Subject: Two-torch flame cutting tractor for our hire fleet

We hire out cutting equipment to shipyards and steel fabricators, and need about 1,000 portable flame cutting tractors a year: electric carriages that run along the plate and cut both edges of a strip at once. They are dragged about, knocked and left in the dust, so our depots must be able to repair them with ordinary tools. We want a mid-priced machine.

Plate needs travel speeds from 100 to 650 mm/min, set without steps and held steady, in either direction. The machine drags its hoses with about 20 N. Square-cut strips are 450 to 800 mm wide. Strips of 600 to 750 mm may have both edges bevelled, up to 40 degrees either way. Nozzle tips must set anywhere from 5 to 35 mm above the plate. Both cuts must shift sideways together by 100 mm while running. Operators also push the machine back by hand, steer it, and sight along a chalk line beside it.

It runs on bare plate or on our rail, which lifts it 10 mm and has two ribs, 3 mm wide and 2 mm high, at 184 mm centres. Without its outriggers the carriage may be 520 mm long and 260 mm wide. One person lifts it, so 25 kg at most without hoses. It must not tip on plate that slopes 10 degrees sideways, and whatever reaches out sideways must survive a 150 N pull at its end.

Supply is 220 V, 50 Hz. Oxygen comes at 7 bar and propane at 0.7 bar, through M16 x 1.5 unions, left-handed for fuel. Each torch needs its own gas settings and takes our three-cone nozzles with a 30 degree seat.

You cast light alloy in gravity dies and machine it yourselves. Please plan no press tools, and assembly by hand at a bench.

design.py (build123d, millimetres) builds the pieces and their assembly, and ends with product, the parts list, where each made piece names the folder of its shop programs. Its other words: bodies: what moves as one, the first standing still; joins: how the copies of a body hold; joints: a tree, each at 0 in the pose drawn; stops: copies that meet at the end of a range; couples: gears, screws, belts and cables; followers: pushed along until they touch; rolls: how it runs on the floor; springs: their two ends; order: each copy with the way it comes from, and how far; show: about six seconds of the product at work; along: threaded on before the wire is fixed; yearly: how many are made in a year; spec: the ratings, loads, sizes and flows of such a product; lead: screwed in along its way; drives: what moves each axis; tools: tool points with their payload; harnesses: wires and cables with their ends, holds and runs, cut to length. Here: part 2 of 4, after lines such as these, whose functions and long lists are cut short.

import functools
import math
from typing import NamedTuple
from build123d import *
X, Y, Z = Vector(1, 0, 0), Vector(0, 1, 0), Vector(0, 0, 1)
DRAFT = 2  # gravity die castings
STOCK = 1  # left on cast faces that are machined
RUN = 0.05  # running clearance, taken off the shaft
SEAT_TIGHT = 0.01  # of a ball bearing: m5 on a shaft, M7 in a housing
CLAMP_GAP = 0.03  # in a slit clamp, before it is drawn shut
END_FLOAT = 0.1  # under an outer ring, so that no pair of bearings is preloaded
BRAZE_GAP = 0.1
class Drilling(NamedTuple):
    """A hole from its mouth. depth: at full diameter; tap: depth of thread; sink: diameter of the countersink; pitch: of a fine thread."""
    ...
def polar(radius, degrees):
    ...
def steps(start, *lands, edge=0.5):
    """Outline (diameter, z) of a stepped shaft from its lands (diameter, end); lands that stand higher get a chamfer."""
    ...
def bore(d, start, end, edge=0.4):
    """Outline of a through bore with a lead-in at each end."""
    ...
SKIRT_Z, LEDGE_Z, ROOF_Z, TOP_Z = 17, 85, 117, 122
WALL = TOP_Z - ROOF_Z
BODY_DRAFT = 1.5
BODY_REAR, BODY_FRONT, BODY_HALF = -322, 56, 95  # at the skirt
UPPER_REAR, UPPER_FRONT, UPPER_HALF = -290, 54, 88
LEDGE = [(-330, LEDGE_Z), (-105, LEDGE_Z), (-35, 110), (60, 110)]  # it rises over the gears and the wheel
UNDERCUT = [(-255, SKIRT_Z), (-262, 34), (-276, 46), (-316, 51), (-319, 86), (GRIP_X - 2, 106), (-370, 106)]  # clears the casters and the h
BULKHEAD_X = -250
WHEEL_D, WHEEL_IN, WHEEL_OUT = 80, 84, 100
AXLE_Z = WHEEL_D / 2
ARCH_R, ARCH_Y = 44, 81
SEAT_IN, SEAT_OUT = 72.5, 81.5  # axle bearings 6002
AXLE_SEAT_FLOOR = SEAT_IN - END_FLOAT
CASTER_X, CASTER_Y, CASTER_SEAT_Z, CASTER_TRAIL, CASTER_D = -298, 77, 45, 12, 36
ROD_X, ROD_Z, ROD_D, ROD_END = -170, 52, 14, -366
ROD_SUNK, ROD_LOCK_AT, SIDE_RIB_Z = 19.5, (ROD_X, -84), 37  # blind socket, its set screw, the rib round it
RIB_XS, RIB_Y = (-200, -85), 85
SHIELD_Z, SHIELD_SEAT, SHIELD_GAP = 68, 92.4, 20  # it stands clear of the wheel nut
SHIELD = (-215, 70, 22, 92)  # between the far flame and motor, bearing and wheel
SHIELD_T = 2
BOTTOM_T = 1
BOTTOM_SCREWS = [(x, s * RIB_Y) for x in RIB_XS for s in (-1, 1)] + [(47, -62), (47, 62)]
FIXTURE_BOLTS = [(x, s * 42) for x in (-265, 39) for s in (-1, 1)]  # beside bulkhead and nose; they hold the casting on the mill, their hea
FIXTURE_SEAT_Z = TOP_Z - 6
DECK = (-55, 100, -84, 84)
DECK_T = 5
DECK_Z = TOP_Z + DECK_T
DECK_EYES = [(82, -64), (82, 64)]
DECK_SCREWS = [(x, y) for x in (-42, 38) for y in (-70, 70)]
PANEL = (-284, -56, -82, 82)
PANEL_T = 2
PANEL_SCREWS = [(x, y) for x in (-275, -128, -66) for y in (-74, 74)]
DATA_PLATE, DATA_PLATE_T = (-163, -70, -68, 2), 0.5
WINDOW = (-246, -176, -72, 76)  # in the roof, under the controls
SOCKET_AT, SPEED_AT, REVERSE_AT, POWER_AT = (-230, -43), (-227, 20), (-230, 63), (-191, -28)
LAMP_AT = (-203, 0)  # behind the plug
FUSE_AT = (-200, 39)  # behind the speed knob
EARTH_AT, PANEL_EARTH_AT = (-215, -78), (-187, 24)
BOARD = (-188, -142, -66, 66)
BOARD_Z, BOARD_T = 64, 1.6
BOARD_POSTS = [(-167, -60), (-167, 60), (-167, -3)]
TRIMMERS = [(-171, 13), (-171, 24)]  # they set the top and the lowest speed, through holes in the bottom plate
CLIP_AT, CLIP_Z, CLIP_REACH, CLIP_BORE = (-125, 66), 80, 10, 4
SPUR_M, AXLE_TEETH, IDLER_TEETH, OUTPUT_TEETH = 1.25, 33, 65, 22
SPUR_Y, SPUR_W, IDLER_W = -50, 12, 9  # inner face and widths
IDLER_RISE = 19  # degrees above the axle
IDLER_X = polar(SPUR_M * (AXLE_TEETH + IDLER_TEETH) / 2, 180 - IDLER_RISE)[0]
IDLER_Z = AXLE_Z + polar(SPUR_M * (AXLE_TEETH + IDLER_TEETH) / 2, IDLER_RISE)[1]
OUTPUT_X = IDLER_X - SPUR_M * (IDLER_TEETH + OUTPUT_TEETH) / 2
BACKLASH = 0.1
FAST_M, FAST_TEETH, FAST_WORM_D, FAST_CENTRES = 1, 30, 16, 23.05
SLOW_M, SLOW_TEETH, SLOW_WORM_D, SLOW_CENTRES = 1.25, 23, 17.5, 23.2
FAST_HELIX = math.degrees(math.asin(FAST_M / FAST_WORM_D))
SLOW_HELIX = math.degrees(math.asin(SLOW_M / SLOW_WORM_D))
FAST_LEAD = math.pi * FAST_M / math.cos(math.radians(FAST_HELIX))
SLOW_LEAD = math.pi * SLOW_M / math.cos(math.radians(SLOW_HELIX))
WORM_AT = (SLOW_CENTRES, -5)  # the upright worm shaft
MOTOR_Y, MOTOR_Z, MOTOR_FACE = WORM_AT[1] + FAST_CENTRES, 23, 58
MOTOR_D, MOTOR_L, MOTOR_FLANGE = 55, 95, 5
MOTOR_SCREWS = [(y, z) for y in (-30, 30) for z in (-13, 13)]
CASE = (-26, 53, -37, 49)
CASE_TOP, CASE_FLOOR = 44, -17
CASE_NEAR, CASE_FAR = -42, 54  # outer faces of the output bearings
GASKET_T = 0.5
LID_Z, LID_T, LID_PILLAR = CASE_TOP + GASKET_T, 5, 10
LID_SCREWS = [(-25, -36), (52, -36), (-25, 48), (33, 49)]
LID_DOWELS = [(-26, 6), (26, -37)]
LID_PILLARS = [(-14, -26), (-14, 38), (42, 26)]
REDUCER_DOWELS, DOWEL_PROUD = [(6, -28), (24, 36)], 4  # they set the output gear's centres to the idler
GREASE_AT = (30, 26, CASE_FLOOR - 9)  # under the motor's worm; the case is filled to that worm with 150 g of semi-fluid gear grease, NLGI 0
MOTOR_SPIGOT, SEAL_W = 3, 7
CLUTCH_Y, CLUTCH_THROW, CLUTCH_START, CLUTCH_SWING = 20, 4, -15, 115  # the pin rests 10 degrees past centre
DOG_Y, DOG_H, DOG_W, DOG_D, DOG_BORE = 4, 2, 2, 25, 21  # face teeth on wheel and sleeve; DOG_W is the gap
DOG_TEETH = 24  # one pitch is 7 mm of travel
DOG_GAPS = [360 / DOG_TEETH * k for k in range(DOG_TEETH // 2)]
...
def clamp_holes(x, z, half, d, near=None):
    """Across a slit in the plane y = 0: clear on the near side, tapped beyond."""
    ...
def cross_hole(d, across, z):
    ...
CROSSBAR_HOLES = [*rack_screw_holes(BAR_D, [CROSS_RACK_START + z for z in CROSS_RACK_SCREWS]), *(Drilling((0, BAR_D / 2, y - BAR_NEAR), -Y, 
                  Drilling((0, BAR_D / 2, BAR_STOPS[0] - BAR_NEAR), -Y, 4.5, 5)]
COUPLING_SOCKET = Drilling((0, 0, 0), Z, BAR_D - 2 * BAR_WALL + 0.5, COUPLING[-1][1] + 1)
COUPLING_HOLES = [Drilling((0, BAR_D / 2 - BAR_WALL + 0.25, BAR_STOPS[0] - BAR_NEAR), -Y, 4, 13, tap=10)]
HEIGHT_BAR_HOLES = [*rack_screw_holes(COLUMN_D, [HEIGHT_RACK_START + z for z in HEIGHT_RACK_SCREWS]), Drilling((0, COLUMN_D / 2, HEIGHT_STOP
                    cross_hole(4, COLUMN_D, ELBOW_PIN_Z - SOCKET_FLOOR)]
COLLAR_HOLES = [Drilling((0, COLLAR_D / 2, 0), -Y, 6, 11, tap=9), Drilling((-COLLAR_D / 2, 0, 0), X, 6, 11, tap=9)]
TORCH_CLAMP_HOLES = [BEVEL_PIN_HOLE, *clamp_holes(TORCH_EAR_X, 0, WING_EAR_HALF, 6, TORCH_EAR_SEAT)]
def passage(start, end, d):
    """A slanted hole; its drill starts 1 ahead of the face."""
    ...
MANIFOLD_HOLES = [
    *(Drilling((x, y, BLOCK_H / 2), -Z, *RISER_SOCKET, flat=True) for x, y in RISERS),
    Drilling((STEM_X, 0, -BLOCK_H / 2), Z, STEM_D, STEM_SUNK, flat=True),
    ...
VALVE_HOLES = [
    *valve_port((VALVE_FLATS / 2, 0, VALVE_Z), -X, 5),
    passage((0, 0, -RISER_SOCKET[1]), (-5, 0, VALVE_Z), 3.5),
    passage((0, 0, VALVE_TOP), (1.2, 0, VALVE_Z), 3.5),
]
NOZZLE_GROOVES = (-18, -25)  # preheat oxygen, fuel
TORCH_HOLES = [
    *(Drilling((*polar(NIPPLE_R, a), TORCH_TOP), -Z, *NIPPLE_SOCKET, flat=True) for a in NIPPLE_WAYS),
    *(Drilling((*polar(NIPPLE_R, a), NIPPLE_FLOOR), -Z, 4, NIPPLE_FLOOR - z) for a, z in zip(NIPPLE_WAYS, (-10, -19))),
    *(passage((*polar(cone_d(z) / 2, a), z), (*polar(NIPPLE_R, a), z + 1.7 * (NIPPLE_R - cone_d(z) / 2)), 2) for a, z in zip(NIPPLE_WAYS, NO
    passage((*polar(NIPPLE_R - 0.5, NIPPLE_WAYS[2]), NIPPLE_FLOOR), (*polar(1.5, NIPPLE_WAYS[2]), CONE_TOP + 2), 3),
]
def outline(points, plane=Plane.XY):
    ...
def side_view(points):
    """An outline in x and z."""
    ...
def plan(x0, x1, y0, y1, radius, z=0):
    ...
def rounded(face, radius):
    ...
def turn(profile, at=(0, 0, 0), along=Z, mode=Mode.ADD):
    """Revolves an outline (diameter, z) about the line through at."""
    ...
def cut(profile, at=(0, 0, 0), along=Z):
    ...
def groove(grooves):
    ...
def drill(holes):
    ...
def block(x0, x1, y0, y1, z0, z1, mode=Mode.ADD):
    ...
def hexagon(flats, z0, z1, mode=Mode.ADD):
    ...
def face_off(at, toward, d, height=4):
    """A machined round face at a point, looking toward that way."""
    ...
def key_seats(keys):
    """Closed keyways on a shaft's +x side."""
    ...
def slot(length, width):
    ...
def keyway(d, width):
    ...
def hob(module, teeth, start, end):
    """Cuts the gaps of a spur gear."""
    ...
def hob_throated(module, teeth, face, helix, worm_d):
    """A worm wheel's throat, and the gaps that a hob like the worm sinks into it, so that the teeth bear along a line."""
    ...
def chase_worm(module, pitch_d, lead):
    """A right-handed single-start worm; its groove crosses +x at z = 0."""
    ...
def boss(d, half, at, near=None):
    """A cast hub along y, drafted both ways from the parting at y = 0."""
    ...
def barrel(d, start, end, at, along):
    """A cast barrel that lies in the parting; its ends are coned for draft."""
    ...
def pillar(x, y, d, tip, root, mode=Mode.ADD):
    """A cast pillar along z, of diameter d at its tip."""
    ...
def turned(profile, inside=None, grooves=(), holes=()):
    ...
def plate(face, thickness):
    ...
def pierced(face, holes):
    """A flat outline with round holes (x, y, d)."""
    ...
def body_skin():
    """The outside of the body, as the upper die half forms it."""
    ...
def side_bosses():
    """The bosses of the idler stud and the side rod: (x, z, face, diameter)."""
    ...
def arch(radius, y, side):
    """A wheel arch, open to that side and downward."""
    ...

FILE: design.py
@functools.cache
def body_rooms():
    """All that the lower die half forms: the drive bay, the caster pocket, the wheel arches and the room under the handle."""
    foot = SKIRT_Z - STOCK - 1
    with BuildPart() as bay:
        extrude(plan(BULKHEAD_X + 1, UPPER_FRONT - WALL - 1, WALL - BODY_HALF, BODY_HALF - WALL, 7, foot), ROOF_Z - foot, taper=BODY_DRAFT)
        extrude(side_view([*((x, z - WALL - 1) for x, z in LEDGE), (LEDGE[-1][0], 150), (LEDGE[0][0], 150)]), 110, both=True, mode=Mode.SUBTRACT)
        extrude(plan(BULKHEAD_X, UPPER_FRONT - WALL, WALL - UPPER_HALF, UPPER_HALF - WALL, 6, foot), ROOF_Z - foot, taper=BODY_DRAFT)
        for side in (-1, 1):  # the walls behind the wheels, and the ribs that carry the axle bearings
            for x0, x1, inner in ((-51, 70, ARCH_Y - 7), (-23, 23, SEAT_IN - 4.5)):
                extrude(-plan(x0, x1, *sorted((side * inner, side * 110)), 6, ROOF_Z + 1), ROOF_Z - foot + 2, taper=BODY_DRAFT, mode=Mode.SUBTRACT)
            for x in RIB_XS:
                extrude(plan(x - 6, x + 6, *sorted((side * (RIB_Y - 6), side * 110)), 5.5, foot - 1), ROOF_Z - foot + 2, taper=-BODY_DRAFT, mode=Mode.SUBTRACT)
        for x, half, inner in ((ROD_X, 12, -70), (IDLER_X, 15, -80)):
            extrude(-plan(x - half, x + half, -110, inner, 6, ROOF_Z + 1), ROOF_Z + 1 - SIDE_RIB_Z, taper=BODY_DRAFT, mode=Mode.SUBTRACT)
        hanging = [(BOTTOM_SCREWS[4:], 12, foot - 1), (BOARD_POSTS, 8, BOARD_Z - STOCK), ([EARTH_AT], 12, BOARD_Z - STOCK), ([CLIP_AT], 10, CLIP_Z), (PADS, 16, PAD_Z - STOCK), (DOWEL_PADS, 12, PAD_Z - STOCK),
                   (PANEL_SCREWS[2:], 16, TOP_Z - 15), (LEVER_STOPS, 11, TOP_Z - 7.5), (DECK_SCREWS + POST_SCREWS, 14, TOP_Z - 10), (FIXTURE_BOLTS[2:], 24, FIXTURE_SEAT_Z - WALL)]
        for places, d, tip in hanging:
            for x, y in places:
                pillar(x, y, d, tip, ROOF_Z + 1, Mode.SUBTRACT)
    with BuildPart() as pocket:
        extrude(plan(-312, BULKHEAD_X - 6, WALL - BODY_HALF, BODY_HALF - WALL, 7, foot), LEDGE_Z - WALL - foot, taper=BODY_DRAFT)
        extrude(plan(UPPER_REAR + WALL, BULKHEAD_X - WALL, WALL - UPPER_HALF, UPPER_HALF - WALL, 6, foot), ROOF_Z - foot, taper=BODY_DRAFT)
        for side in (-1, 1):
            extrude(plan(BODY_REAR - 20, CASTER_X + 14, *sorted((side * (CASTER_Y - 14), side * 120)), 14, foot - 1), ROOF_Z - foot + 2, taper=-BODY_DRAFT, mode=Mode.SUBTRACT)
        for x, y in FIXTURE_BOLTS[:2]:
            pillar(x, y, 24, FIXTURE_SEAT_Z - WALL, ROOF_Z + 1, Mode.SUBTRACT)
        for x, y in PANEL_SCREWS[:2]:
            pillar(x, y, 16, TOP_Z - 13, ROOF_Z + 1, Mode.SUBTRACT)
    with BuildPart() as tail:
        extrude(side_view([*UNDERCUT, (UNDERCUT[-1][0], foot), (UNDERCUT[0][0] + 0.5, foot)]), 110, both=True)
        for side in (-1, 1):
            pillar(CASTER_X, side * CASTER_Y, 20, CASTER_SEAT_Z - STOCK, 60, Mode.SUBTRACT)
    return [bay.part, pocket.part, tail.part, arch(ARCH_R, ARCH_Y, -1), arch(ARCH_R, ARCH_Y, 1)]


@functools.cache
def body_casting():
    with BuildPart() as body:
        add(body_skin())
        for x, z, face, d in side_bosses():
            turn([(d, face - STOCK), (d + 3, 3 - BODY_HALF)], (x, 0, z), Y)
        for room in body_rooms():
            add(room, mode=Mode.SUBTRACT)
        for window in (WINDOW, CLUTCH_WINDOW):
            extrude(plan(*window, 6, ROOF_Z), WALL + 2, taper=3, mode=Mode.SUBTRACT)
    return body.part


def make_body():
    with BuildPart() as body:
        add(body_casting())
        split(bisect_by=Plane.XY.offset(TOP_Z), keep=Keep.BOTTOM)
        split(bisect_by=Plane.XY.offset(SKIRT_Z), keep=Keep.TOP)
        for x, y in PADS + DOWEL_PADS:
            face_off((x, y, PAD_Z), -Z, 20)
        for x, y in BOARD_POSTS + [EARTH_AT]:
            face_off((x, y, BOARD_Z), -Z, 16)
        for side in (-1, 1):
            face_off((CASTER_X, side * CASTER_Y, CASTER_SEAT_Z), -Z, 22)
            cut([(28, 60), (28, AXLE_SEAT_FLOOR), (32 - SEAT_TIGHT, AXLE_SEAT_FLOOR), (32 - SEAT_TIGHT, SEAT_OUT - 1), (33, SEAT_OUT - 0.5), (36, SEAT_OUT - 0.5), (36, WHEEL_IN)], (0, 0, AXLE_Z), Y * side)
        for x, z, face, d in side_bosses():
            face_off((x, face, z), -Y, d + 2)
        for x in RIB_XS:
            face_off((x, SHIELD_SEAT, SHIELD_Z), Y, 16)
        drill(BODY_FIXTURE_HOLES + BODY_TOP_HOLES + BODY_REDUCER_HOLES + BODY_UNDER_HOLES + BODY_CASTER_HOLES + BODY_NEAR_HOLES + BODY_SIDE_HOLES)
    return body.part


def deck_flat():
    return pierced(plan(*DECK, 8), [*((x, y, 14) for x, y in DECK_EYES), *((x, y, 6.6) for x, y in DECK_SCREWS + POST_SCREWS)])


def make_deck():
    return plate(deck_flat(), DECK_T)


def panel_flat():
    controls = [(*SOCKET_AT, 24.2), (*SPEED_AT, 8.3), (SPEED_AT[0], SPEED_AT[1] + 11.5, 3), (*REVERSE_AT, 12.2), (*POWER_AT, 12.2), (*LAMP_AT, 10.2), (*FUSE_AT, 12.2), (*CLUTCH_AT, 9)]
    return pierced(plan(*PANEL, 5), controls + [(x, y, 4.5) for x, y in [*PANEL_SCREWS, *LEVER_STOPS, PANEL_EARTH_AT]])


def dial_ticks():
    """The speed scale round the knob: eleven strokes over 300 degrees."""
    return [[Vector(*SPEED_AT) + Vector(*polar(r, 30 * k - 150)) for r in (15, 19)] for k in range(11)]


def make_panel():
    with BuildPart() as panel:
        extrude(panel_flat(), PANEL_T, dir=Z)
        with BuildSketch(Plane.XY.offset(PANEL_T)):
            with Locations(SPEED_AT), PolarLocations(17, 11, -150, 300, endpoint=True):
                Rectangle(4, 0.3)
        extrude(amount=-0.3, mode=Mode.SUBTRACT)
    return panel.part


def data_plate_flat():
    return plan(*DATA_PLATE, 3)


def make_data_plate():
    return plate(data_plate_flat(), DATA_PLATE_T)


def bottom_flat():
    rear, front, half, neck, step = BULKHEAD_X - 4, BODY_FRONT - 2, BODY_HALF - 2, ARCH_Y - 1, -ARCH_R - 4
    side = [(rear, half), (step, half), (step, neck), (front, neck)]
    return pierced(rounded(outline([(x, -y) for x, y in side] + side[::-1]), 5), [(*ROD_LOCK_AT, 7), *((x, y, 5) for x, y in TRIMMERS), *((x, y, 4.5) for x, y in BOTTOM_SCREWS)])


def make_bottom_plate():
    return plate(bottom_flat(), BOTTOM_T)


def shield_flat():
    return pierced(plan(*SHIELD, 8), [(x, SHIELD_Z, 6.6) for x in RIB_XS])


def make_heat_shield():
    return plate(shield_flat(), SHIELD_T)


def make_axle():
    with BuildPart() as axle:
        turn(AXLE)
        groove(AXLE_GROOVES)
        key_seats(AXLE_KEYS)
    return axle.part


def make_drive_wheel():
    with BuildPart() as wheel:
        turn(WHEEL)
        cut(WHEEL_BORE)
        groove(WHEEL_GROOVES)
        keyway(12, 4)
    return wheel.part


def spur_gear(profile, teeth, width, bore_d, key=0):
    with BuildPart() as gear:
        turn(profile)
        cut(bore(bore_d, profile[0][1], profile[-1][1]))
        hob(SPUR_M, teeth, 0, width)
        if key:
            keyway(round(bore_d), key)
    return gear.part


def make_axle_gear():
    return spur_gear(AXLE_GEAR, AXLE_TEETH, SPUR_W, 15 + RUN, 5)


def make_idler_gear():
    return spur_gear(IDLER, IDLER_TEETH, IDLER_W, 16)


def make_output_gear():
    return spur_gear(OUTPUT_GEAR, OUTPUT_TEETH, SPUR_W, 10 + RUN, 3)


def make_idler_stud():
    return turned(IDLER_STUD, grooves=IDLER_STUD_GROOVES, holes=[IDLER_STUD_HOLE])


def caster_leg():
    """A fork leg in side view, from the start of its bend down to the wheel's pin."""
    shoulder = CASTER_FORK_TOP - 2 * CASTER_FORK_T
    return [(11, shoulder), (11, shoulder - 4), (-CASTER_TRAIL + 5, CASTER_D / 2 - 8), (-CASTER_TRAIL - 5, CASTER_D / 2 - 8), (-CASTER_TRAIL - 8, CASTER_D / 2 - 4), (-CASTER_TRAIL - 8, shoulder)]


def make_caster_fork():
    leg = caster_leg()
    with BuildPart() as fork:
        with BuildSketch(Plane.YZ.offset(leg[-1][0])):
            RectangleRounded(2 * CASTER_HALF, 2 * CASTER_FORK_TOP, 2 * CASTER_FORK_T)
            RectangleRounded(CASTER_FORK_GAP, 2 * (CASTER_FORK_TOP - CASTER_FORK_T), CASTER_FORK_T, mode=Mode.SUBTRACT)
        extrude(amount=leg[0][0] - leg[-1][0])
        extrude(side_view([*leg, (leg[-1][0], 50), (leg[0][0], 50)]), 20, both=True, mode=Mode.INTERSECT)
        drill([CASTER_STEM_HOLE, Drilling((-CASTER_TRAIL, -CASTER_HALF, CASTER_D / 2), Y, 8.2, 2 * CASTER_HALF + 1)])
    return fork.part


def make_caster_stem():
    return turned(CASTER_STEM, grooves=CASTER_STEM_GROOVES)


def make_caster_wheel():
    return turned(CASTER_WHEEL, bore(8, -7, 7))


def make_caster_pin():
    return turned(CASTER_PIN, grooves=CASTER_PIN_GROOVES)


# ---- Reducer and clutch

def case_rim():
    """The outline that case, gasket and lid share."""
    with BuildSketch() as rim:
        add(plan(*CASE, 8))
        with Locations(*LID_SCREWS, *LID_DOWELS):
            Circle(5.5)
    return rim.face()


def case_mouth(z=0):
    return plan(CASE[0] + WALL, CASE[1] - WALL, CASE[2] + WALL, CASE[3] - WALL, 5, z)


@functools.cache
def gear_case_casting():
    top, bottom = CASE_TOP + STOCK, CASE_FLOOR - WALL
    with BuildPart() as case:
        extrude(-plan(*CASE, 8, top), top - bottom, taper=BODY_DRAFT)
        for x, y in LID_SCREWS + LID_DOWELS:
            pillar(x, y, 10, top - 20, top)
        extrude(-plan(-24, 19, CASE_NEAR - 2.5, CASE_FAR + 2.5, 4, top), top + 18, taper=BODY_DRAFT)  # pads of the output bearings
        extrude(-plan(CASE[1] - 8, MOTOR_FACE + 2, MOTOR_Y - 37, MOTOR_Y + 37, 3, top), top - 3, taper=BODY_DRAFT)  # motor pad
        pillar(*WORM_AT, 31, CASE_FLOOR - 12, bottom + 1)
        pillar(*GREASE_AT[:2], 13, GREASE_AT[2], bottom + 1)
        extrude(-case_mouth(top), top - CASE_FLOOR, taper=BODY_DRAFT, mode=Mode.SUBTRACT)
        pillar(CASE[1] - WALL - 1.5, MOTOR_Y + MOTOR_SCREWS[0][0], 6, top, CASE_FLOOR - 1)  # it keeps two of the motor's screw holes blind
        cut([(17, CASE_FLOOR - 8), (18, CASE_FLOOR)], (*WORM_AT, 0))
    return case.part


def bearing_seat(d, width, through):
    """A seat from its outer face inward, with a shoulder for the outer ring."""
    return [(d + 1, -3), (d + 1, 0), (d, 0.5), (d, width), (through, width), (through, width + 8)]


def make_gear_case():
    with BuildPart() as case:
        add(gear_case_casting())
        block(-40, MOTOR_FACE, -70, 70, -40, CASE_TOP, Mode.INTERSECT)
        for y, way in ((CASE_NEAR, Y), (CASE_FAR, -Y)):
            face_off((0, y, 0), -way, 34)
            cut(bearing_seat(26 - SEAT_TIGHT, 8 + END_FLOAT, 23), (0, y, 0), way)  # 6000
        cut(bearing_seat(22 - SEAT_TIGHT, 7, 0)[1:4], (*WORM_AT, CASE_FLOOR), -Z)  # 608
        cut(bearing_seat(22, 14, 0)[:4], (MOTOR_FACE, MOTOR_Y, MOTOR_Z), -X)  # the motor's spigot
        drill([*CASE_TOP_HOLES, *CASE_MOTOR_HOLES, GREASE_HOLE])
    return case.part


def gasket_flat():
    return pierced(case_rim() - case_mouth(), [(x, y, 4.5) for x, y in LID_SCREWS + LID_DOWELS])


def make_gasket():
    return plate(gasket_flat(), GASKET_T)


@functools.cache
def gear_lid_casting():
    with BuildPart() as lid:
        extrude(plan(*CASE, 8, -STOCK), LID_T + STOCK, taper=3)
        for x, y in LID_SCREWS + LID_DOWELS:
            turn([(11, -STOCK), (10.4, LID_T)], (x, y, 0))
        for (x, y), d in [*((p, 13) for p in LID_PILLARS), *((p, 10) for p in REDUCER_DOWELS), ((0, CLUTCH_Y), 16), (WORM_AT, 31)]:
            turn([(d + 1, LID_T - 1), (d, LID_PILLAR + STOCK)], (x, y, 0))
        cut([(19, -STOCK), (18, 7.5)], (*WORM_AT, 0))
    return lid.part


def make_gear_lid():
    with BuildPart() as lid:
        add(gear_lid_casting())
        block(-50, 70, -60, 70, 0, LID_PILLAR, Mode.INTERSECT)
        cut(bearing_seat(22 - SEAT_TIGHT, 7 + 2 * END_FLOAT, 0)[:4], (*WORM_AT, 0))  # 608
        drill(LID_HOLES)
    return lid.part


def make_motor_worm():
    with BuildPart() as worm:
        turn(MOTOR_WORM)
        cut(bore(8, MOTOR_WORM[0][1], MOTOR_WORM[-1][1]))
        drill([cross_hole(3, 13, MOTOR_PIN_Z)])
        chase_worm(FAST_M, FAST_WORM_D, FAST_LEAD)
    return worm.part


def make_worm_shaft():
    with BuildPart() as shaft:
        turn(WORM_SHAFT)
        drill([cross_hole(3, 10, WORM_PIN_Z)])
        chase_worm(SLOW_M, SLOW_WORM_D, SLOW_LEAD)
    return shaft.part


def make_fast_worm_wheel():
    with BuildPart() as wheel:
        turn(FAST_WHEEL)
        cut(bore(10, FAST_WHEEL[0][1], FAST_WHEEL[-1][1]))
        drill([cross_hole(3, 18, WORM_PIN_Z)])
        hob_throated(FAST_M, FAST_TEETH, FAST_FACE, FAST_HELIX, FAST_WORM_D)
    return wheel.part


def dog_gaps(start, end, offset=0):
    """Slots right across a ring; what is left between them are its face teeth."""
    for angle in DOG_GAPS:
        extrude(Pos(0, 0, start) * Rot(0, 0, angle + offset) * Face.make_rect(DOG_D + 2, DOG_W), end - start, dir=Z, mode=Mode.SUBTRACT)


def make_slow_worm_wheel():
    with BuildPart() as wheel:
        turn(SLOW_WHEEL)
        cut(SLOW_WHEEL_BORE)
        dog_gaps(DOG_Y, DOG_Y + DOG_H)
        hob_throated(SLOW_M, SLOW_TEETH, SLOW_FACE, SLOW_HELIX, SLOW_WORM_D)
    return wheel.part


def make_output_shaft():
    with BuildPart() as shaft:
        turn(OUTPUT_SHAFT)
        groove(OUTPUT_GROOVES)
        key_seats(OUTPUT_KEYS)
    return shaft.part


def make_clutch_sleeve():
    with BuildPart() as sleeve:
        turn(CLUTCH_SLEEVE)
        cut(CLUTCH_SLEEVE_BORE)
        groove(CLUTCH_GROOVES)
        dog_gaps(DOG_Y, DOG_ROOT, 180 / DOG_TEETH)
        block(0, 6 + KEY_DEPTHS[4][1], -2 - RUN, 2 + RUN, 0, SLEEVE_END, Mode.SUBTRACT)
    return sleeve.part


def make_clutch_spring():
    return ring(SPRING_D - 2 * SPRING_WIRE, SPRING_D, SPRING_END - SLEEVE_END)


def make_clutch_shaft():
    return turned(CLUTCH_SHAFT, grooves=CLUTCH_SHAFT_GROOVES, holes=CLUTCH_SHAFT_HOLES)


@functools.cache
def clutch_lever_casting():
    with BuildPart() as lever:
        extrude(plan(0, LEVER_L, -LEVER_W / 2, LEVER_W / 2, 3.5), LEVER_H - 2, taper=DRAFT)
        extrude(side_view([(10, LEVER_H - 1), (26, 14), (LEVER_L + 1, 10), (LEVER_L + 1, LEVER_H)]), LEVER_W, both=True, mode=Mode.SUBTRACT)
        turn([(22, 0), (20, LEVER_H - 6), (17, LEVER_H - 2), (10, LEVER_H)])
    return lever.part


def make_clutch_lever():
    with BuildPart() as lever:
        add(clutch_lever_casting())
        drill([*LEVER_HOLES, PLUNGER_HOLE])
    return lever.part


def quadrant_flat():
    """About the clutch shaft. The two lever stops hold it down."""
    first, last = -LEVER_STOP_ASIDE - 8, CLUTCH_SWING + LEVER_STOP_ASIDE + 8
    with BuildSketch() as sector:
        with BuildLine():
            ThreePointArc(*(polar(QUADRANT_R, a) for a in (first, CLUTCH_SWING / 2, last)))
            Line(polar(QUADRANT_R, last), polar(11, last + 75))
            ThreePointArc(*(polar(11, a) for a in (last + 75, CLUTCH_SWING / 2 + 180, first - 75)))
            Line(polar(11, first - 75), polar(QUADRANT_R, first))
        make_face()
        fillet(sector.vertices().sort_by_distance((0, 0))[2:], 3)
    stops = [(x - CLUTCH_AT[0], y - CLUTCH_AT[1], 4.3) for x, y in LEVER_STOPS]
    return pierced(sector.face(), [(0, 0, 9), *stops, *((*polar(DETENT_R, a), DETENT_HOLE) for a in (0, CLUTCH_SWING))])


def make_quadrant():
    return plate(quadrant_flat(), QUADRANT_T)


# ---- Post, crossbar and torch holders

POST_HOLLOW = [(28, -1.5), (15, POST_H + 1.5)]


@functools.cache
def post_casting():
    outside = [(POST_FLANGE_D + 4, -1.5), (POST_FLANGE_D + 3, POST_FLANGE_T + 1.5), (50, POST_FLANGE_T + 1.5), (46, POST_FLANGE_T + 4), (44.5, POST_SHOULDER + 1.5), (40, POST_SHOULDER + 3), (36.5, POST_H + 1.5)]
    return turned(outside, POST_HOLLOW)


def make_post():
    with BuildPart() as post:
        add(post_casting())
        turn(POST, mode=Mode.INTERSECT)
        cut(STEM_SOCKET)
        drill(POST_HOLES)
    return post.part


def cored(d, half):
    """A bore as cast, by a pin from each side."""
    return [(d - 2, -half - 3), (d - 2 - 2 * (half + 3) * math.tan(math.radians(DRAFT)), 0), (d - 2, half + 3)]


POCKET_CORE = [(POCKET_D - 4, POCKET_FLOOR - POCKET_TOP + STOCK), (POCKET_D - 2, 3)]
POCKET = [(POCKET_D, POCKET_FLOOR - POCKET_TOP), (POCKET_D, -0.5), (POCKET_D + 1, 0)]


def rack_way(bar_d):
    """The keyway in which a rack runs: its width, and how far it reaches from the bar's axis."""
    return RACK_W + 0.1, bar_d / 2 - RACK_SUNK + RACK_H + 0.3


def slide_features(length):
    """What both slides on the crossbar have as cast: sleeve, rib over the rack, pinion boss and ear."""
    boss(SLIDE_D + 1, length / 2 + STOCK, (0, 0, 0))
    boss(18, length / 2 + STOCK, (16, 0, 0))
    barrel(30, POCKET_FLOOR - 4, POCKET_TOP + STOCK, (POCKET_AT[0], 0, 0), Z)
    ear = rounded(side_view([(EAR_AT - 8, -EAR_HALF - 1), (-12, -EAR_HALF - 1), (-12, EAR_HALF + 1.8), (EAR_AT - 8, EAR_HALF + 1.8)]), 3)
    extrude(ear, EAR_SCREW_Y + 10, both=True, taper=DRAFT)


def slide_cuts(length):
    width, reach = rack_way(BAR_D)
    block(-60, 120, -length / 2, length / 2, -120, 60, Mode.INTERSECT)
    cut(bore(BAR_D, -length / 2, length / 2, 0.5), along=Y)
    block(0, reach, -length, length, -width / 2, width / 2, Mode.SUBTRACT)
    face_off(POCKET_AT, Z, 31)
    cut(POCKET, POCKET_AT)
    for side in (-1, 1):
        face_off((EAR_AT, side * EAR_SCREW_Y, EAR_HALF), Z, 10)
    drill([*EAR_HOLES, BUSH_LOCK_HOLE])
    block(-50, 0, -length, length, -SLIT / 2, SLIT / 2, Mode.SUBTRACT)


def slit(start, way, half_width):
    """A sawn slit in the plane y = 0, from a point outward."""
    across = way.cross(Y) * half_width
    corners = [start - across, start - across + way * 60, start + across + way * 60, start + across]
    extrude(side_view([(p.X, p.Z) for p in corners]), SLIT / 2, both=True, mode=Mode.SUBTRACT)


POST_CORE = [(POST_D - 5, -POST_CLAMP_H / 2 - 4), (POST_D - 2, POST_CLAMP_H / 2 + 4)]


@functools.cache
def cross_slide_casting():
    with BuildPart() as slide:
        slide_features(CROSS_SLIDE_L)
        barrel(46, -POST_CLAMP_H / 2 - STOCK, POST_CLAMP_H / 2 + STOCK, AHEAD * -BAR_X, UPRIGHT)
        barrel(28, 15, 38, UPRIGHT * -4, AHEAD)
        boss(19, POST_EAR_HALF, POST_EAR_AT)
        cut(cored(BAR_D, CROSS_SLIDE_L / 2), along=Y)
        cut(POCKET_CORE, POCKET_AT)
        cut(POST_CORE, AHEAD * -BAR_X, -UPRIGHT)
    return slide.part


def make_cross_slide():
    with BuildPart() as slide:
        add(cross_slide_casting())
        slide_cuts(CROSS_SLIDE_L)
        face_off(AHEAD * -BAR_X - UPRIGHT * POST_CLAMP_H / 2, -UPRIGHT, 48)
        cut([(POST_D + 1, -POST_CLAMP_H / 2), (POST_D, 0.5 - POST_CLAMP_H / 2), (POST_D, POST_CLAMP_H)], AHEAD * -BAR_X, UPRIGHT)
        drill(clamp_holes(POST_EAR_AT.X, POST_EAR_AT.Z, POST_EAR_HALF, 8))
        slit(AHEAD * -BAR_X, AHEAD, 40)
    return slide.part


@functools.cache
def holder_slide_casting():
    with BuildPart() as slide:
        slide_features(HOLDER_SLIDE_L)
        boss(KNUCKLE_D, KNUCKLE_T / 2, AHEAD * KNUCKLE_X, KNUCKLE_T / 2 + STOCK)
        web = [AHEAD * a + UPRIGHT * b for a, b in ((12, -15), (KNUCKLE_X, -12), (KNUCKLE_X, 12), (12, 15))]
        extrude(side_view([(p.X, p.Z) for p in web]), KNUCKLE_T / 2 - 1, both=True, taper=DRAFT)
        cut(cored(BAR_D, HOLDER_SLIDE_L / 2), along=Y)
        cut(POCKET_CORE, POCKET_AT)
    return slide.part


KNUCKLE_FACE = AHEAD * KNUCKLE_X - Y * KNUCKLE_T / 2
KNUCKLE_THREAD = Drilling(tuple(KNUCKLE_FACE), Y, 8, KNUCKLE_T + 5, tap=KNUCKLE_T + 2.5)


def make_holder_slide():
    with BuildPart() as slide:
        add(holder_slide_casting())
        slide_cuts(HOLDER_SLIDE_L)
        face_off(KNUCKLE_FACE, -Y, KNUCKLE_D + 2)
        drill([KNUCKLE_THREAD])
    return slide.part


HEIGHT_CORE = [(COLUMN_D - 5, -HEIGHT_SLEEVE_L / 2 - 3), (COLUMN_D - 2, HEIGHT_SLEEVE_L / 2 + 3)]
LUG_X = KNUCKLE_X - COLUMN_X
HEIGHT_SLEEVE_HOLES = [Drilling((LUG_X, -KNUCKLE_T / 2, 0), Y, 8.4, KNUCKLE_T + 2), HEIGHT_LOCK_HOLE]
HEIGHT_EAR_HOLES = [Drilling((EAR_HALF, HEIGHT_EAR_Y, 0), -X, 5.5, EAR_HALF - 0.5), Drilling((EAR_HALF, HEIGHT_EAR_Y, 0), -X, 5, 21, tap=19)]

@functools.cache
def height_sleeve_casting():
    half = HEIGHT_SLEEVE_L / 2 + STOCK
    with BuildPart() as sleeve:
        barrel(HEIGHT_SLEEVE_D, -half, half, (0, 0, 0), Z)
        barrel(17, 0.5 - half, half - 0.5, (11.5, 0, 0), Z)  # rib over the rack
        boss(30, 4 - POCKET_FLOOR, (HEIGHT_POCKET_AT[0], 0, HEIGHT_PINION_Z), POCKET_TOP + STOCK)
        ear = side_view([(-EAR_HALF - 1, -14), (EAR_HALF + 2, -14), (EAR_HALF + 2, 14), (-EAR_HALF - 1, 14)])
        extrude(rounded(ear, 3), HEIGHT_EAR_Y + 7, dir=Y, taper=DRAFT)
        boss(KNUCKLE_D, KNUCKLE_T / 2 + STOCK, (LUG_X, 0, 0), KNUCKLE_T / 2)
        extrude(side_view([(LUG_X, -12), (-12, -16), (-12, 16), (LUG_X, 12)]), KNUCKLE_T / 2 - 1, both=True, taper=DRAFT)
        cut(HEIGHT_CORE)
        cut([(POCKET_D - 4, POCKET_FLOOR - POCKET_TOP + STOCK), (POCKET_D - 2, 3)], HEIGHT_POCKET_AT, -Y)
    return sleeve.part


def make_height_sleeve():
    width, reach = rack_way(COLUMN_D)
    half = HEIGHT_SLEEVE_L / 2
    with BuildPart() as sleeve:
        add(height_sleeve_casting())
        block(-80, 60, -40, 40, -half, half, Mode.INTERSECT)
        cut(bore(COLUMN_D, -half, half, 0.5))
        block(0, reach, -width / 2, width / 2, -half, half, Mode.SUBTRACT)
        face_off(HEIGHT_POCKET_AT, -Y, 31)
        cut(POCKET, HEIGHT_POCKET_AT, -Y)
        face_off((LUG_X, KNUCKLE_T / 2, 0), Y, KNUCKLE_D + 2)
        face_off(HEIGHT_EAR_HOLES[0].at, X, 10)
        drill(HEIGHT_SLEEVE_HOLES + HEIGHT_EAR_HOLES)
        block(-SLIT / 2, SLIT / 2, 0, 40, -half, half, Mode.SUBTRACT)
    return sleeve.part


ELBOW_CORE = [(STUD_D - 4.5, ELBOW_REAR - 3), (STUD_D - 2, ELBOW_FRONT + 3)]
SOCKET_CORE = [(COLUMN_D - 4, SOCKET_FLOOR + STOCK), (COLUMN_D - 2, SOCKET_TOP + 3)]
ELBOW_HOLES = [*clamp_holes(*ELBOW_EAR, WING_EAR_HALF, 6), cross_hole(4, 32, ELBOW_PIN_Z)]
BEVEL_ENDS = [Z.rotate(Axis.X, side * BEVEL_MOST) for side in (-1, 1)]  # where the pin points at its two stops
BEVEL_SLOT = [X * BEVEL_PIN_X - BEVEL_ENDS[0] * BEVEL_PIN_D / 2 + BEVEL_ENDS[1] * reach for reach in (20, (BEVEL_SLOT_W - BEVEL_PIN_D) / 2)]


@functools.cache
def elbow_casting():
    with BuildPart() as elbow:
        barrel(28, ELBOW_REAR, ELBOW_FRONT + STOCK, (0, 0, 0), X)
        turn([(20, 0), (31, 9), (31, SOCKET_TOP + STOCK), (0, SOCKET_TOP + STOCK + 1.5)])
        boss(16, WING_EAR_HALF, (ELBOW_EAR[0], 0, ELBOW_EAR[1]))
        boss(11, 16, (0, 0, ELBOW_PIN_Z))
        cut(ELBOW_CORE, along=X)
        cut(SOCKET_CORE)
    return elbow.part


def make_elbow():
    with BuildPart() as elbow:
        add(elbow_casting())
        block(-40, ELBOW_FRONT, -30, 30, -40, SOCKET_TOP, Mode.INTERSECT)
        cut([(STUD_D, ELBOW_REAR - 3), (STUD_D, ELBOW_FRONT - 0.5), (STUD_D + 1, ELBOW_FRONT)], along=X)
        cut([(COLUMN_D, SOCKET_FLOOR), (COLUMN_D, SOCKET_TOP - 0.5), (COLUMN_D + 1, SOCKET_TOP)])
        floor = Plane(origin=sum(BEVEL_SLOT, Vector()) / 2, x_dir=BEVEL_ENDS[1], z_dir=BEVEL_ENDS[0])  # the slot's floor and its round end stop the pin along its length
        extrude(floor * slot((BEVEL_SLOT[0] - BEVEL_SLOT[1]).length + BEVEL_SLOT_W, BEVEL_SLOT_W), 20, mode=Mode.SUBTRACT)
        drill(ELBOW_HOLES)
        slit(Vector(ELBOW_EAR[0], 0, 0), -Z, 30)
    return elbow.part


TORCH_CORE = [(TORCH_D - 4, -TORCH_CLAMP_H / 2 - 4), (TORCH_D - 2, TORCH_CLAMP_H / 2 + 4)]
TORCH_STUD = [(STUD_D - 1.5, ELBOW_REAR + 2), (STUD_D - CLAMP_GAP, ELBOW_REAR + 2.7), (STUD_D - CLAMP_GAP, ELBOW_FRONT), (30, ELBOW_FRONT)]


@functools.cache
def torch_clamp_casting():
    with BuildPart() as clamp:
        turn([(0, ELBOW_REAR), (STUD_D + 3, ELBOW_REAR + 1), (STUD_D + 3, ELBOW_FRONT - 2), (28, ELBOW_FRONT - 1), (28, ELBOW_FRONT + 10), (22, ELBOW_FRONT + 14), (22, TORCH_X - 12)], along=X)
        barrel(43, -TORCH_CLAMP_H / 2, TORCH_CLAMP_H / 2 + STOCK, (TORCH_X, 0, 0), Z)
        boss(16, WING_EAR_HALF, (TORCH_EAR_X, 0, 0), TORCH_EAR_SEAT)
        cut(TORCH_CORE, (TORCH_X, 0, 0))
    return clamp.part


def make_torch_clamp():
    with BuildPart() as clamp:
        add(torch_clamp_casting())
        turn([*TORCH_STUD, (100, ELBOW_FRONT), (100, 120)], along=X, mode=Mode.INTERSECT)
        face_off((TORCH_X, 0, TORCH_CLAMP_H / 2), Z, 45)
        cut([(TORCH_D, -TORCH_CLAMP_H), (TORCH_D, TORCH_CLAMP_H / 2 - 0.5), (TORCH_D + 1, TORCH_CLAMP_H / 2)], (TORCH_X, 0, 0))
        drill(TORCH_CLAMP_HOLES)
        slit(Vector(TORCH_X, 0, 0), X, 25)
    return clamp.part


def racked_tube(d, wall, length, holes):
    """A ground tube with a channel for its rack along +x."""
    with BuildPart() as tube:
        turn(steps(0, (d - RUN, length)))
        cut(bore(d - 2 * wall, 0, length, 0.8))
        block(d / 2 - RACK_SUNK, d, -RACK_W / 2, RACK_W / 2, 0, length, Mode.SUBTRACT)
        drill(holes)
    return tube.part


def make_crossbar():
    return racked_tube(BAR_D, BAR_WALL, BAR_L, [COUPLING_SOCKET, *CROSSBAR_HOLES])


def make_height_bar():
    return racked_tube(COLUMN_D, COLUMN_WALL, COLUMN_L, HEIGHT_BAR_HOLES)


EXTENSION = steps(-EXTENSION_L, (BAR_D, 0), edge=0.8)
EXTENSION_BORE = [(BAR_D - 2 * EXTENSION_WALL + step, z) for step, z in ((1.3, -EXTENSION_L), (0.5, 0.4 - EXTENSION_L), (0.5, COUNTERWEIGHT_SEAT - EXTENSION_L), (0, COUNTERWEIGHT_SEAT - EXTENSION_L),
                                                                         (0, COUPLING[0][1]), (0.5, COUPLING[0][1]), (0.5, -0.4), (1.3, 0))]
COUNTERWEIGHT = steps(0, (BAR_D - 2 * EXTENSION_WALL + 0.5 - RUN, COUNTERWEIGHT_SEAT - 1), (BAR_D - 2 * EXTENSION_WALL - 0.5, COUNTERWEIGHT_L))


def make_bar_extension():
    return turned(EXTENSION, EXTENSION_BORE, holes=[Drilling((0, BAR_D / 2, COUNTERWEIGHT_SCREW - EXTENSION_L), -Y, 4.5, 5)])


def make_counterweight():
    return turned(COUNTERWEIGHT, holes=[Drilling((0, BAR_D / 2 - EXTENSION_WALL + 0.25, COUNTERWEIGHT_SCREW), -Y, 4, 15, tap=12)])


def make_bar_coupling():
    return turned(COUPLING, holes=COUPLING_HOLES)


def rack_holes(places):
    return [Drilling((0, 0, z), X, 3, RACK_H + 2, tap=RACK_H + 1) for z in places]


def rack(teeth, screws):
    """It lies along z with its back on x = 0, and starts in the middle of a tooth."""
    slope = math.tan(math.radians(20))
    tip, root = RACK_PITCH / 4 - BACKLASH / 2 - RACK_M * slope, RACK_PITCH / 4 - BACKLASH / 2 + 1.25 * RACK_M * slope
    gap = [(RACK_H, tip), (RACK_H - 2.25 * RACK_M, root), (RACK_H - 2.25 * RACK_M, RACK_PITCH - root), (RACK_H, RACK_PITCH - tip)]
    with BuildPart() as piece:
        flanks = [(x, z + k * RACK_PITCH) for k in range(teeth) for x, z in gap]
        extrude(side_view([(0, 0), (RACK_H, 0), *flanks, (RACK_H, teeth * RACK_PITCH), (0, teeth * RACK_PITCH)]), RACK_W / 2, both=True)
        drill(rack_holes(screws))
    return piece.part


def make_cross_rack():
    return rack(CROSS_TEETH, CROSS_RACK_SCREWS)


def make_height_rack():
    return rack(HEIGHT_TEETH, HEIGHT_RACK_SCREWS)


def make_pinion():
    with BuildPart() as pinion:
        turn(PINION)
        hob(RACK_M, PINION_TEETH, -PINION_HALF, PINION_HALF)
        drill([cross_hole(3, 10, KNOB_SEAT + KNOB_PIN)])
    return pinion.part


def make_pinion_bush():
    return turned(PINION_BUSH, bore(10, PINION_HALF, BUSH_TOP), PINION_BUSH_GROOVES)


BAR_KNOB, HEIGHT_KNOB, KNOB_RIM = (52, 31), (40, 21), 13  # across and high
KNOB_HOLES = [Drilling((0, 0, 0), Z, 10, 13, ream=True), cross_hole(3, 17, KNOB_PIN)]


@functools.cache
def knob_casting(d, height):
    """A fluted cap on a hub, hollow underneath; it parts at the rim."""
    rim = height - KNOB_RIM
    with BuildPart() as knob:
        turn([(d, rim), (d, rim + 2), (d - 1, height - 3), (d - 4, height - 1), (d / 2, height)])
        for k in range(8):
            cut([(12, rim - 1), (13, height)], (*polar(d / 2 + 4.5, 45 * k + 22.5), 0))
        cut([(d - 8, rim), (d - 9.5, height - 5), (d - 12, height - 3.5)])
        turn([(16, 0), (18, height - 3)])
        cut([(9.4, 0), (7.6, height - 3.5)])
    return knob.part


def knob(d, height):
    with BuildPart() as piece:
        add(knob_casting(d, height))
        drill(KNOB_HOLES)
    return piece.part


def make_bar_knob():
    return knob(*BAR_KNOB)


def make_height_knob():
    return knob(*HEIGHT_KNOB)


# ---- Gas

def make_manifold():
    with BuildPart() as manifold:
        Box(BLOCK_L, BLOCK_W, BLOCK_H)
        fillet(manifold.edges().filter_by(Axis.X), 3)
        drill(MANIFOLD_HOLES)
    return manifold.part


MANIFOLD_STEM = steps(DECK_Z + POST_H - STEM_DEPTH - MANIFOLD_Z, (STEM_D - BRAZE_GAP, STEM_SUNK - BLOCK_H / 2))
GALLERY_PLUG = steps(-3, (GALLERY_D - BRAZE_GAP, 0), (7, 1.5), edge=0.3)


def make_manifold_stem():
    return turned(MANIFOLD_STEM, [(STEM_BORE, MANIFOLD_STEM[0][1]), (STEM_BORE, MANIFOLD_STEM[-1][1])])


def make_gallery_plug():
    return turned(GALLERY_PLUG)


def from_hexagon(flats, profile, inside, grooves=()):
    with BuildPart() as piece:
        turn(profile)
        hexagon(flats, profile[0][1], profile[-1][1], Mode.INTERSECT)
        cut(inside)
        groove(grooves)
    return piece.part


def make_oxygen_inlet():
    return from_hexagon(INLET_FLATS, INLET, INLET_BORE, INLET_GROOVES)


def make_fuel_inlet():
    return from_hexagon(INLET_FLATS, INLET, INLET_BORE, INLET_GROOVES + fuel_mark(INLET_FLATS))


def valve_block(grooves):
    """From square bar, whose flats take the bonnet's sealing ring and a spanner."""
    with BuildPart() as body:
        turn(VALVE_BODY)
        Box(VALVE_FLATS, VALVE_FLATS, 3 * VALVE_TOP, mode=Mode.INTERSECT)
        cut([(0, VALVE_TOP - 4), (8, VALVE_TOP)])
        cut([(FOOT_SINK, -RISER_SOCKET[1]), (0, FOOT_SINK / 2 - RISER_SOCKET[1])])
        groove(grooves)
        drill(VALVE_HOLES)
    return body.part


def make_valve_body():
    return valve_block(VALVE_GROOVES)


def make_fuel_valve_body():
    return valve_block(VALVE_GROOVES + VALVE_MARK)


def make_bonnet():
    return from_hexagon(BONNET_FLATS, BONNET, BONNET_BORE)


def make_gland_nut():
    return from_hexagon(GLAND_FLATS, GLAND, GLAND_BORE)


def make_valve_needle():
    with BuildPart() as needle:
        turn(NEEDLE)
        groove(NEEDLE_GROOVES)
        with BuildSketch(Plane.XY.offset(WHEEL_SEAT)):
            Circle(4)
            Rectangle(NEEDLE_SQUARE, NEEDLE_SQUARE, mode=Mode.SUBTRACT)
        extrude(amount=SQUARE_L, mode=Mode.SUBTRACT)
    return needle.part


def make_hand_wheel():
    with BuildPart() as wheel:
        turn([(26, 0), (25.4, 8), (24, 9)])
        for k in range(8):
            cut([(5, -1), (5.6, 10)], (*polar(14.2, 45 * k + 22.5), 0))
        cut([(18, 2.5), (19, 9)])
        turn([(10, 2), (9.4, WHEEL_HUB)])
        with BuildSketch():
            Rectangle(NEEDLE_SQUARE + 0.15, NEEDLE_SQUARE + 0.15)
        extrude(amount=WHEEL_HUB, mode=Mode.SUBTRACT)
    return wheel.part


def make_torch_body():
    return turned(TORCH_BODY, TORCH_BORE, holes=TORCH_HOLES)


def make_torch_nipple():
    return from_hexagon(NIPPLE_FLATS, NIPPLE, NIPPLE_BORE, NIPPLE_GROOVES)


def make_fuel_nipple():
    return from_hexagon(NIPPLE_FLATS, NIPPLE, NIPPLE_BORE, NIPPLE_GROOVES + fuel_mark(NIPPLE_FLATS))


def make_nozzle_nut():
    with BuildPart() as nut:
        turn(NOZZLE_NUT)
        hexagon(24, -60, 0, Mode.INTERSECT)
        groove(NOZZLE_NUT_GROOVES)
        cut([(15.5, -60), (15.5, 0)])
    return nut.part


# ---- Side rod

def make_side_rod():
    return turned(SIDE_ROD)


def make_rod_collar():
    return turned(COLLAR, bore(ROD_D, -10, 10), holes=COLLAR_HOLES)


GUIDE_START = ROD_D / 2 + 0.5


def make_guide_stem():
    with BuildPart() as stem:
        with BuildLine(Plane.XZ) as path:
            FilletPolyline((-GUIDE_START, 0), (-GUIDE_REACH, 0), (-GUIDE_REACH, -GUIDE_DROP), radius=GUIDE_BEND)
        with BuildSketch(Plane.YZ.offset(-GUIDE_START)):
            Circle(3)
        sweep(path=path.line)
    return stem.part


# ---- Bought parts

def shank(d, length):
    return [(0.8 * d, -length), (d, 0.1 * d - length)]


def cap_screw(d, length):
    head = {4: 7, 5: 8.5, 6: 10, 8: 13}[d]
    with BuildPart() as screw:
        turn([*shank(d, length), (d, 0), (head, 0), (head, 0.9 * d), (0.9 * head, d)])
        hexagon({4: 3, 5: 4, 6: 5, 8: 6}[d], 0.45 * d, d, Mode.SUBTRACT)
    return screw.part


def pan_screw(d, length):
    head, height = {3: (5.6, 2.4), 4: (8, 3.1), 6: (12, 4.6)}[d]
    with BuildPart() as screw:
        turn([*shank(d, length), (d, 0), (head, 0), (head, 0.45 * height), (0.85 * head, 0.8 * height), (0.6 * head, height)])
        with BuildSketch(Plane.XY.offset(height)):
            Rectangle(d, 0.2 * d)
            Rectangle(0.2 * d, d)
        extrude(amount=-0.6 * height, mode=Mode.SUBTRACT)
    return screw.part


def sunk_screw(d, length):
    with BuildPart() as screw:
        turn([*shank(d, length), (d, -0.62 * d), (2.24 * d, 0)])
        hexagon({3: 2}[d], -0.44 * d, 0, Mode.SUBTRACT)
    return screw.part


def button_screw(d, length):
    with BuildPart() as screw:
        turn([*shank(d, length), (d, 0), (1.9 * d, 0), (1.9 * d, 0.08 * d), (1.7 * d, 0.22 * d), (0.76 * d, 0.55 * d)])
        hexagon(0.6 * d, 0.15 * d, d, Mode.SUBTRACT)
    return screw.part


def set_screw(d, length):
    with BuildPart() as screw:
        turn([*shank(d, length), (d, 0)])
        hexagon(d / 2, -0.6 * d, 0, Mode.SUBTRACT)
    return screw.part


def hex_bolt(d, length, flats, height):
    with BuildPart() as bolt:
        turn([*shank(d, length), (d, 0)])
        hexagon(flats, 0, height)
    return bolt.part


def nut(d, flats, height):
    with BuildPart() as piece:
        turn([(flats, 0), (1.16 * flats, 0.05 * flats), (1.16 * flats, height - 0.05 * flats), (flats, height)])
        hexagon(flats + 0.01, 0, height, Mode.INTERSECT)
        cut([(d, 0), (d, height)])
    return piece.part


def lock_nut(d, flats, height, collar):
    """With a nylon insert."""
    with BuildPart() as piece:
        add(nut(d, flats, height))
        turn([(0.94 * flats, height), (0.8 * flats, height + collar)])
        cut([(d, 0), (d, height + collar)])
    return piece.part


def ring(inside, outside, height):
    return turned([(outside, 0), (outside, height)], [(inside, 0), (inside, height)])


def wing_screw(length):
    """M6, DIN 316."""
    with BuildPart() as screw:
        turn([*shank(6, length), (6, 0), (13, 0), (11, 8)])
        for side in (-1, 1):
            with BuildSketch(Plane.XZ):
                with Locations((side * 11, 11.5)):
                    Circle(5.5)
                Polygon(*[(side * x, z) for x, z in ((2, 1.5), (5, 1.5), (14, 7.5), (7, 14), (2, 7))][::side], align=None)
            extrude(amount=1.5, both=True)
    return screw.part


def eye_screw():
    with BuildPart() as screw:
        turn([*shank(6, 16), (6, 3)])
        with Locations(Location((0, 0, 10), (90, 0, 0))):
            Torus(8, 2.5)
    return screw.part


def dowel(d, length):
    return turned(steps(0, (d, length), edge=0.3))


def spring_pin(d, length):
    """ISO 8752, about its middle."""
    with BuildPart() as pin:
        turn(steps(-length / 2, (d, length / 2), edge=0.3))
        cut([(0.6 * d, -length), (0.6 * d, length)])
        block(-0.2, 0.2, -d, 0, -length, length, Mode.SUBTRACT)
    return pin.part


def key(width, length):
    return plate(slot(length, width), width)


def circlip(groove_d):
    """DIN 471, 1 thick."""
    with BuildPart() as clip:
        with BuildSketch():
            with Locations((0, 0.35)):
                Circle(groove_d / 2 + 1.45)
            with Locations((-2.6, -groove_d / 2 - 1), (2.6, -groove_d / 2 - 1)):
                Circle(1.7)
                Circle(0.75, mode=Mode.SUBTRACT)
            Circle(groove_d / 2, mode=Mode.SUBTRACT)
            Rectangle(2.4, groove_d, align=(Align.CENTER, Align.MAX), mode=Mode.SUBTRACT)
        extrude(amount=1)
    return clip.part


def e_clip():
    """DIN 6799 for a groove of 6; it opens toward +x."""
    with BuildPart() as clip:
        with BuildSketch():
            Circle(6)
            Circle(3, mode=Mode.SUBTRACT)
            Polygon((0, -2.5), (7, -2.9), (7, 2.9), (0, 2.5), align=None, mode=Mode.SUBTRACT)
        extrude(amount=0.7)
    return clip.part


def o_ring():
    with BuildPart() as seal:
        Torus(3.25, 0.75)
    return seal.part


def wave_washer():
    """Three waves, at their working height."""
    rise = (SPRING_GAP - WAVE_T) / 2
    rims = [Edge.make_spline([(*polar(d / 2, a), rise + polar(rise, 3 * a)[0]) for a in range(0, 360, 10)], periodic=True) for d in (10.2, 16)]
    with BuildPart() as washer:
        extrude(Face.make_surface_from_curves(*rims), WAVE_T, dir=Z)
    return washer.part


def disc_spring():
    """DIN 2093 C 20 at its free height; the shim presses it 0.35 flatter."""
    return turned([(10.2, DISC_FREE - DISC_T), (20, 0), (20, DISC_T), (10.2, DISC_FREE)], [(10.2, 0), (10.2, DISC_FREE)])


def ball_plunger():
    """M4, slotted; its nose lies on z = 0 and the ball looks down."""
    with BuildPart() as body:
        turn(steps(0, (4, PLUNGER_L), edge=0.3))
        cut([(BALL_D, 0), (BALL_D + 0.1, 0.15), (BALL_D + 0.1, 5.5)])
        block(-3, 3, -0.3, 0.3, PLUNGER_L - 0.7, PLUNGER_L, Mode.SUBTRACT)
    return body.part


def grease_nipple():
    """DIN 71412 A, M6."""
    with BuildPart() as nipple:
        turn([*shank(6, 5.5), (6, 3), (4.9, 4.4), (4.9, 5.8), (6.5, 6.8), (6.5, 7.9), (3.2, 10.5)])
        hexagon(7, 0, 3)
        cut([(2.5, -5.5), (2.5, 3)])
    return nipple.part


def shaft_seal():
    """DIN 3760 A 8 x 22; its lip looks up, toward the grease."""
    with BuildPart() as seal:
        turn(steps(0, (22, SEAL_W)))
        cut([(11, 0), (11, 2), (8, 5), (11.2, 6.6), (11.2, SEAL_W)])
        revolve(side_view([(6.2, 2), (9, 2), (9, SEAL_W), (5, SEAL_W), (6.6, 5.6)]), Axis.Z, mode=Mode.SUBTRACT)
    return seal.part


def motor_case():
    """Its flange lies on z = 0 and its shaft points down; x is along the screws' long side."""
    with BuildPart() as case:
        extrude(pierced(plan(-36, 36, -20, 20, 6), [(y, z, 4.5) for y, z in MOTOR_SCREWS]), MOTOR_FLANGE, dir=Z)
        turn([(21, -MOTOR_SPIGOT), (22 - RUN, 0.5 - MOTOR_SPIGOT), (22 - RUN, 1), (38, 1), (38, MOTOR_FLANGE), (MOTOR_D, MOTOR_FLANGE), (MOTOR_D, MOTOR_L - 3), (MOTOR_D - 6, MOTOR_L)])
        cut([(8.1, -MOTOR_SPIGOT), (8.1, 30)])
    return case.part


def motor_shaft():
    pin = MOTOR_PIN_Z + WORM_AT[0] - MOTOR_FACE
    return turned(steps(-40, (8 - 0.02, 30)), holes=[cross_hole(3, 8, pin)])


def nozzle():
    """Three-cone mixing nozzle: cutting oxygen down the middle, six preheat flames round it."""
    with BuildPart() as tip:
        turn([(8, NOZZLE_TIP), (10, NOZZLE_TIP + 3), (15, -62), (15, NOZZLE_FLANGE), (19.5, NOZZLE_FLANGE), (19.5, CONE_FOOT - 1), (cone_d(CONE_FOOT - 1), CONE_FOOT - 1), (cone_d(CONE_TOP - 1), CONE_TOP - 1)])
        cut([(1.6, NOZZLE_TIP), (1.6, -80), (3, -78), (3, CONE_TOP)])
        groove([(7, z - 1.8, z + 1.8) for z in NOZZLE_GROOVES])
        drill([passage((*polar(2.7, 60 * k), NOZZLE_TIP), (*polar(4.4, 60 * k), NOZZLE_GROOVES[0]), 1.2) for k in range(6)])
    return tip.part


def union(thread, flats, ferrule, bore_d, left=False):
    """A hose end: union nut, coned tail and crimped ferrule. The nipple ends at z = 0."""
    with BuildPart() as end:
        turn([(flats, -UNION_DEPTH), (1.16 * flats, 1 - UNION_DEPTH), (1.16 * flats, 5), (flats, 6)])
        hexagon(flats + 0.01, -UNION_DEPTH, 6, Mode.INTERSECT)
        turn([(9, 6), (9, 9), (ferrule - 2, 9), (ferrule, 10), (ferrule, UNION_L)])
        groove([(ferrule - 1, z, z + 1.5) for z in (14, 19, 24)] + fuel_mark(flats, 0) * left)
        cut([(thread, -UNION_DEPTH), (thread, 0), (bore_d, 0), (bore_d, UNION_L)])
    return end.part


def toggle_case(rows):
    """M12 toggle switch; the case seats behind the panel at z = 0."""
    with BuildPart() as case:
        block(-14.5, 14.5, -9.5, 9.5, -20, 0)
        turn([(12, 0), (12, 11.2), (10.4, 12)])
        cut([(8.8, 3), (8.8, 12)])
        with Locations(*[(x, y, -24) for x in rows for y in (-5.25, 5.25)]):
            Box(0.8, 6.3, 8)
    return case.part


def toggle_lever():
    """About its pivot."""
    with BuildPart() as lever:
        Sphere(4.3)
        turn([(3.6, 0), (5, 18), (4, 19.6), (1.6, 20.2)])
    return lever.part


def potentiometer():
    with BuildPart() as body:
        turn([(23, -10), (24, -9.5), (24, 0), (8, 0), (8, 8)])
        block(-10.7, 10.7, -17, 0, -3.3, -1.9)
        with Locations(*[(x, -11, -3.55) for x in (-7.5, 0, 7.5)]):
            Box(2.2, 22, 0.5)
        block(11, 11.9, -1.2, 1.2, -0.5, 1.5)
        cut([(6.1, -1.5), (6.1, 8)])
    return body.part


def speed_knob():
    with BuildPart() as piece:
        turn([(27, 0), (27, 2), (22, 4), (20, 20), (18, 22)])
        with PolarLocations(11.5, 10):
            with Locations((0, 0, 14)):
                Cylinder(1.8, 18, mode=Mode.SUBTRACT)
        cut([(16, 0), (16, 6), (6, 6), (6, 17)])
    return piece.part


def mains_socket():
    """Its flange lies on the panel at z = 0."""
    with BuildPart() as socket:
        turn([(22, -16), (22, -10), (24, -10), (24, 0), (44, 0), (44, 2), (42, 3), (30, 3), (30, 6), (26, 6), (26, 16)])
        cut([(20, 4), (20, 16)])
        with Locations((0, 0, -19)), PolarLocations(6, 3):
            Cylinder(1.5, 6)
    return socket.part


def mains_plug():
    with BuildPart() as plug:
        turn([(30, 7), (32, 8), (32, 19), (27, 22), (26, 44), (23, 48), (23, 58), (13, 62), (10, 80)])
        cut([(26, 7), (26, 16)])
        turn([(19.8, 5), (19.8, 16)])
    return plug.part


def cable_clip():
    """Nylon P-clip; the screw is at the origin and the wires run along y."""
    with BuildPart() as clip:
        block(-CLIP_REACH, 5, -5, 5, 0, 2.4)
        loop = (-CLIP_REACH, 0, CLIP_BORE / 2 + 1.2)
        turn([(CLIP_BORE + 2.4, -5), (CLIP_BORE + 2.4, 5)], loop, Y)
        cut([(CLIP_BORE, -6), (CLIP_BORE, 6)], loop, Y)
        cut([(4.4, 0), (4.4, 3)])
    return clip.part


def make_speed_board():
    """Its parts stand on +z; it hangs upside down in the body."""
    return plate(pierced(plan(*BOARD, 2), [(x, -y, 3.2) for x, y in BOARD_POSTS]), BOARD_T)


# ---- Places

def frame(at, z, x=None):
    return Plane(origin=at, z_dir=z, x_dir=x).location


def up(z):
    return Pos(0, 0, z)


def spin(degrees):
    return Rot(0, 0, degrees)


def crosswise(x, z, degrees=0):
    """A shaft along y whose +x side (first tooth, keyway) stands so many degrees above level."""
    ahead, above = polar(1, degrees)
    return frame((x, 0, z), Y, (ahead, 0, above))


def key_place(seat):
    d, middle, width, _ = seat
    return frame((d / 2 - KEY_DEPTHS[width][0], 0, middle), X, Z)


def pin_place(z):
    return frame((0, 0, z), Y, X)


def meshed(rack_start, pinion_at):
    """Turns a pinion so that a tooth stands in a gap of its rack."""
    return spin(-math.degrees((rack_start + RACK_PITCH / 2 - pinion_at) % RACK_PITCH / PINION_R))


FLIP = Rot(180, 0, 0)
OUTPUT_ANGLE = (IDLER_RISE * IDLER_TEETH % 360 - 180) / OUTPUT_TEETH
WORM_ANGLE = 180 - OUTPUT_ANGLE * SLOW_TEETH
MOTOR_ANGLE = (WORM_ANGLE - 90) * FAST_TEETH
AT_AXLE = crosswise(0, AXLE_Z, 180 - IDLER_RISE)
AT_WHEELS = [AT_AXLE * FLIP, AT_AXLE]
AT_IDLER = crosswise(IDLER_X, IDLER_Z, 180 - IDLER_RISE)
AT_REDUCER = Pos(OUTPUT_X, 0, IDLER_Z)
AT_OUTPUT = crosswise(OUTPUT_X, IDLER_Z, OUTPUT_ANGLE)
AT_WORM = AT_REDUCER * Pos(*WORM_AT) * spin(WORM_ANGLE)
AT_MOTOR = AT_REDUCER * frame((MOTOR_FACE, MOTOR_Y, MOTOR_Z), X, -Y)
AT_MOTOR_WORM = AT_MOTOR * spin(MOTOR_ANGLE) * up(WORM_AT[0] - MOTOR_FACE)
AT_CLUTCH = AT_REDUCER * Pos(0, CLUTCH_Y)
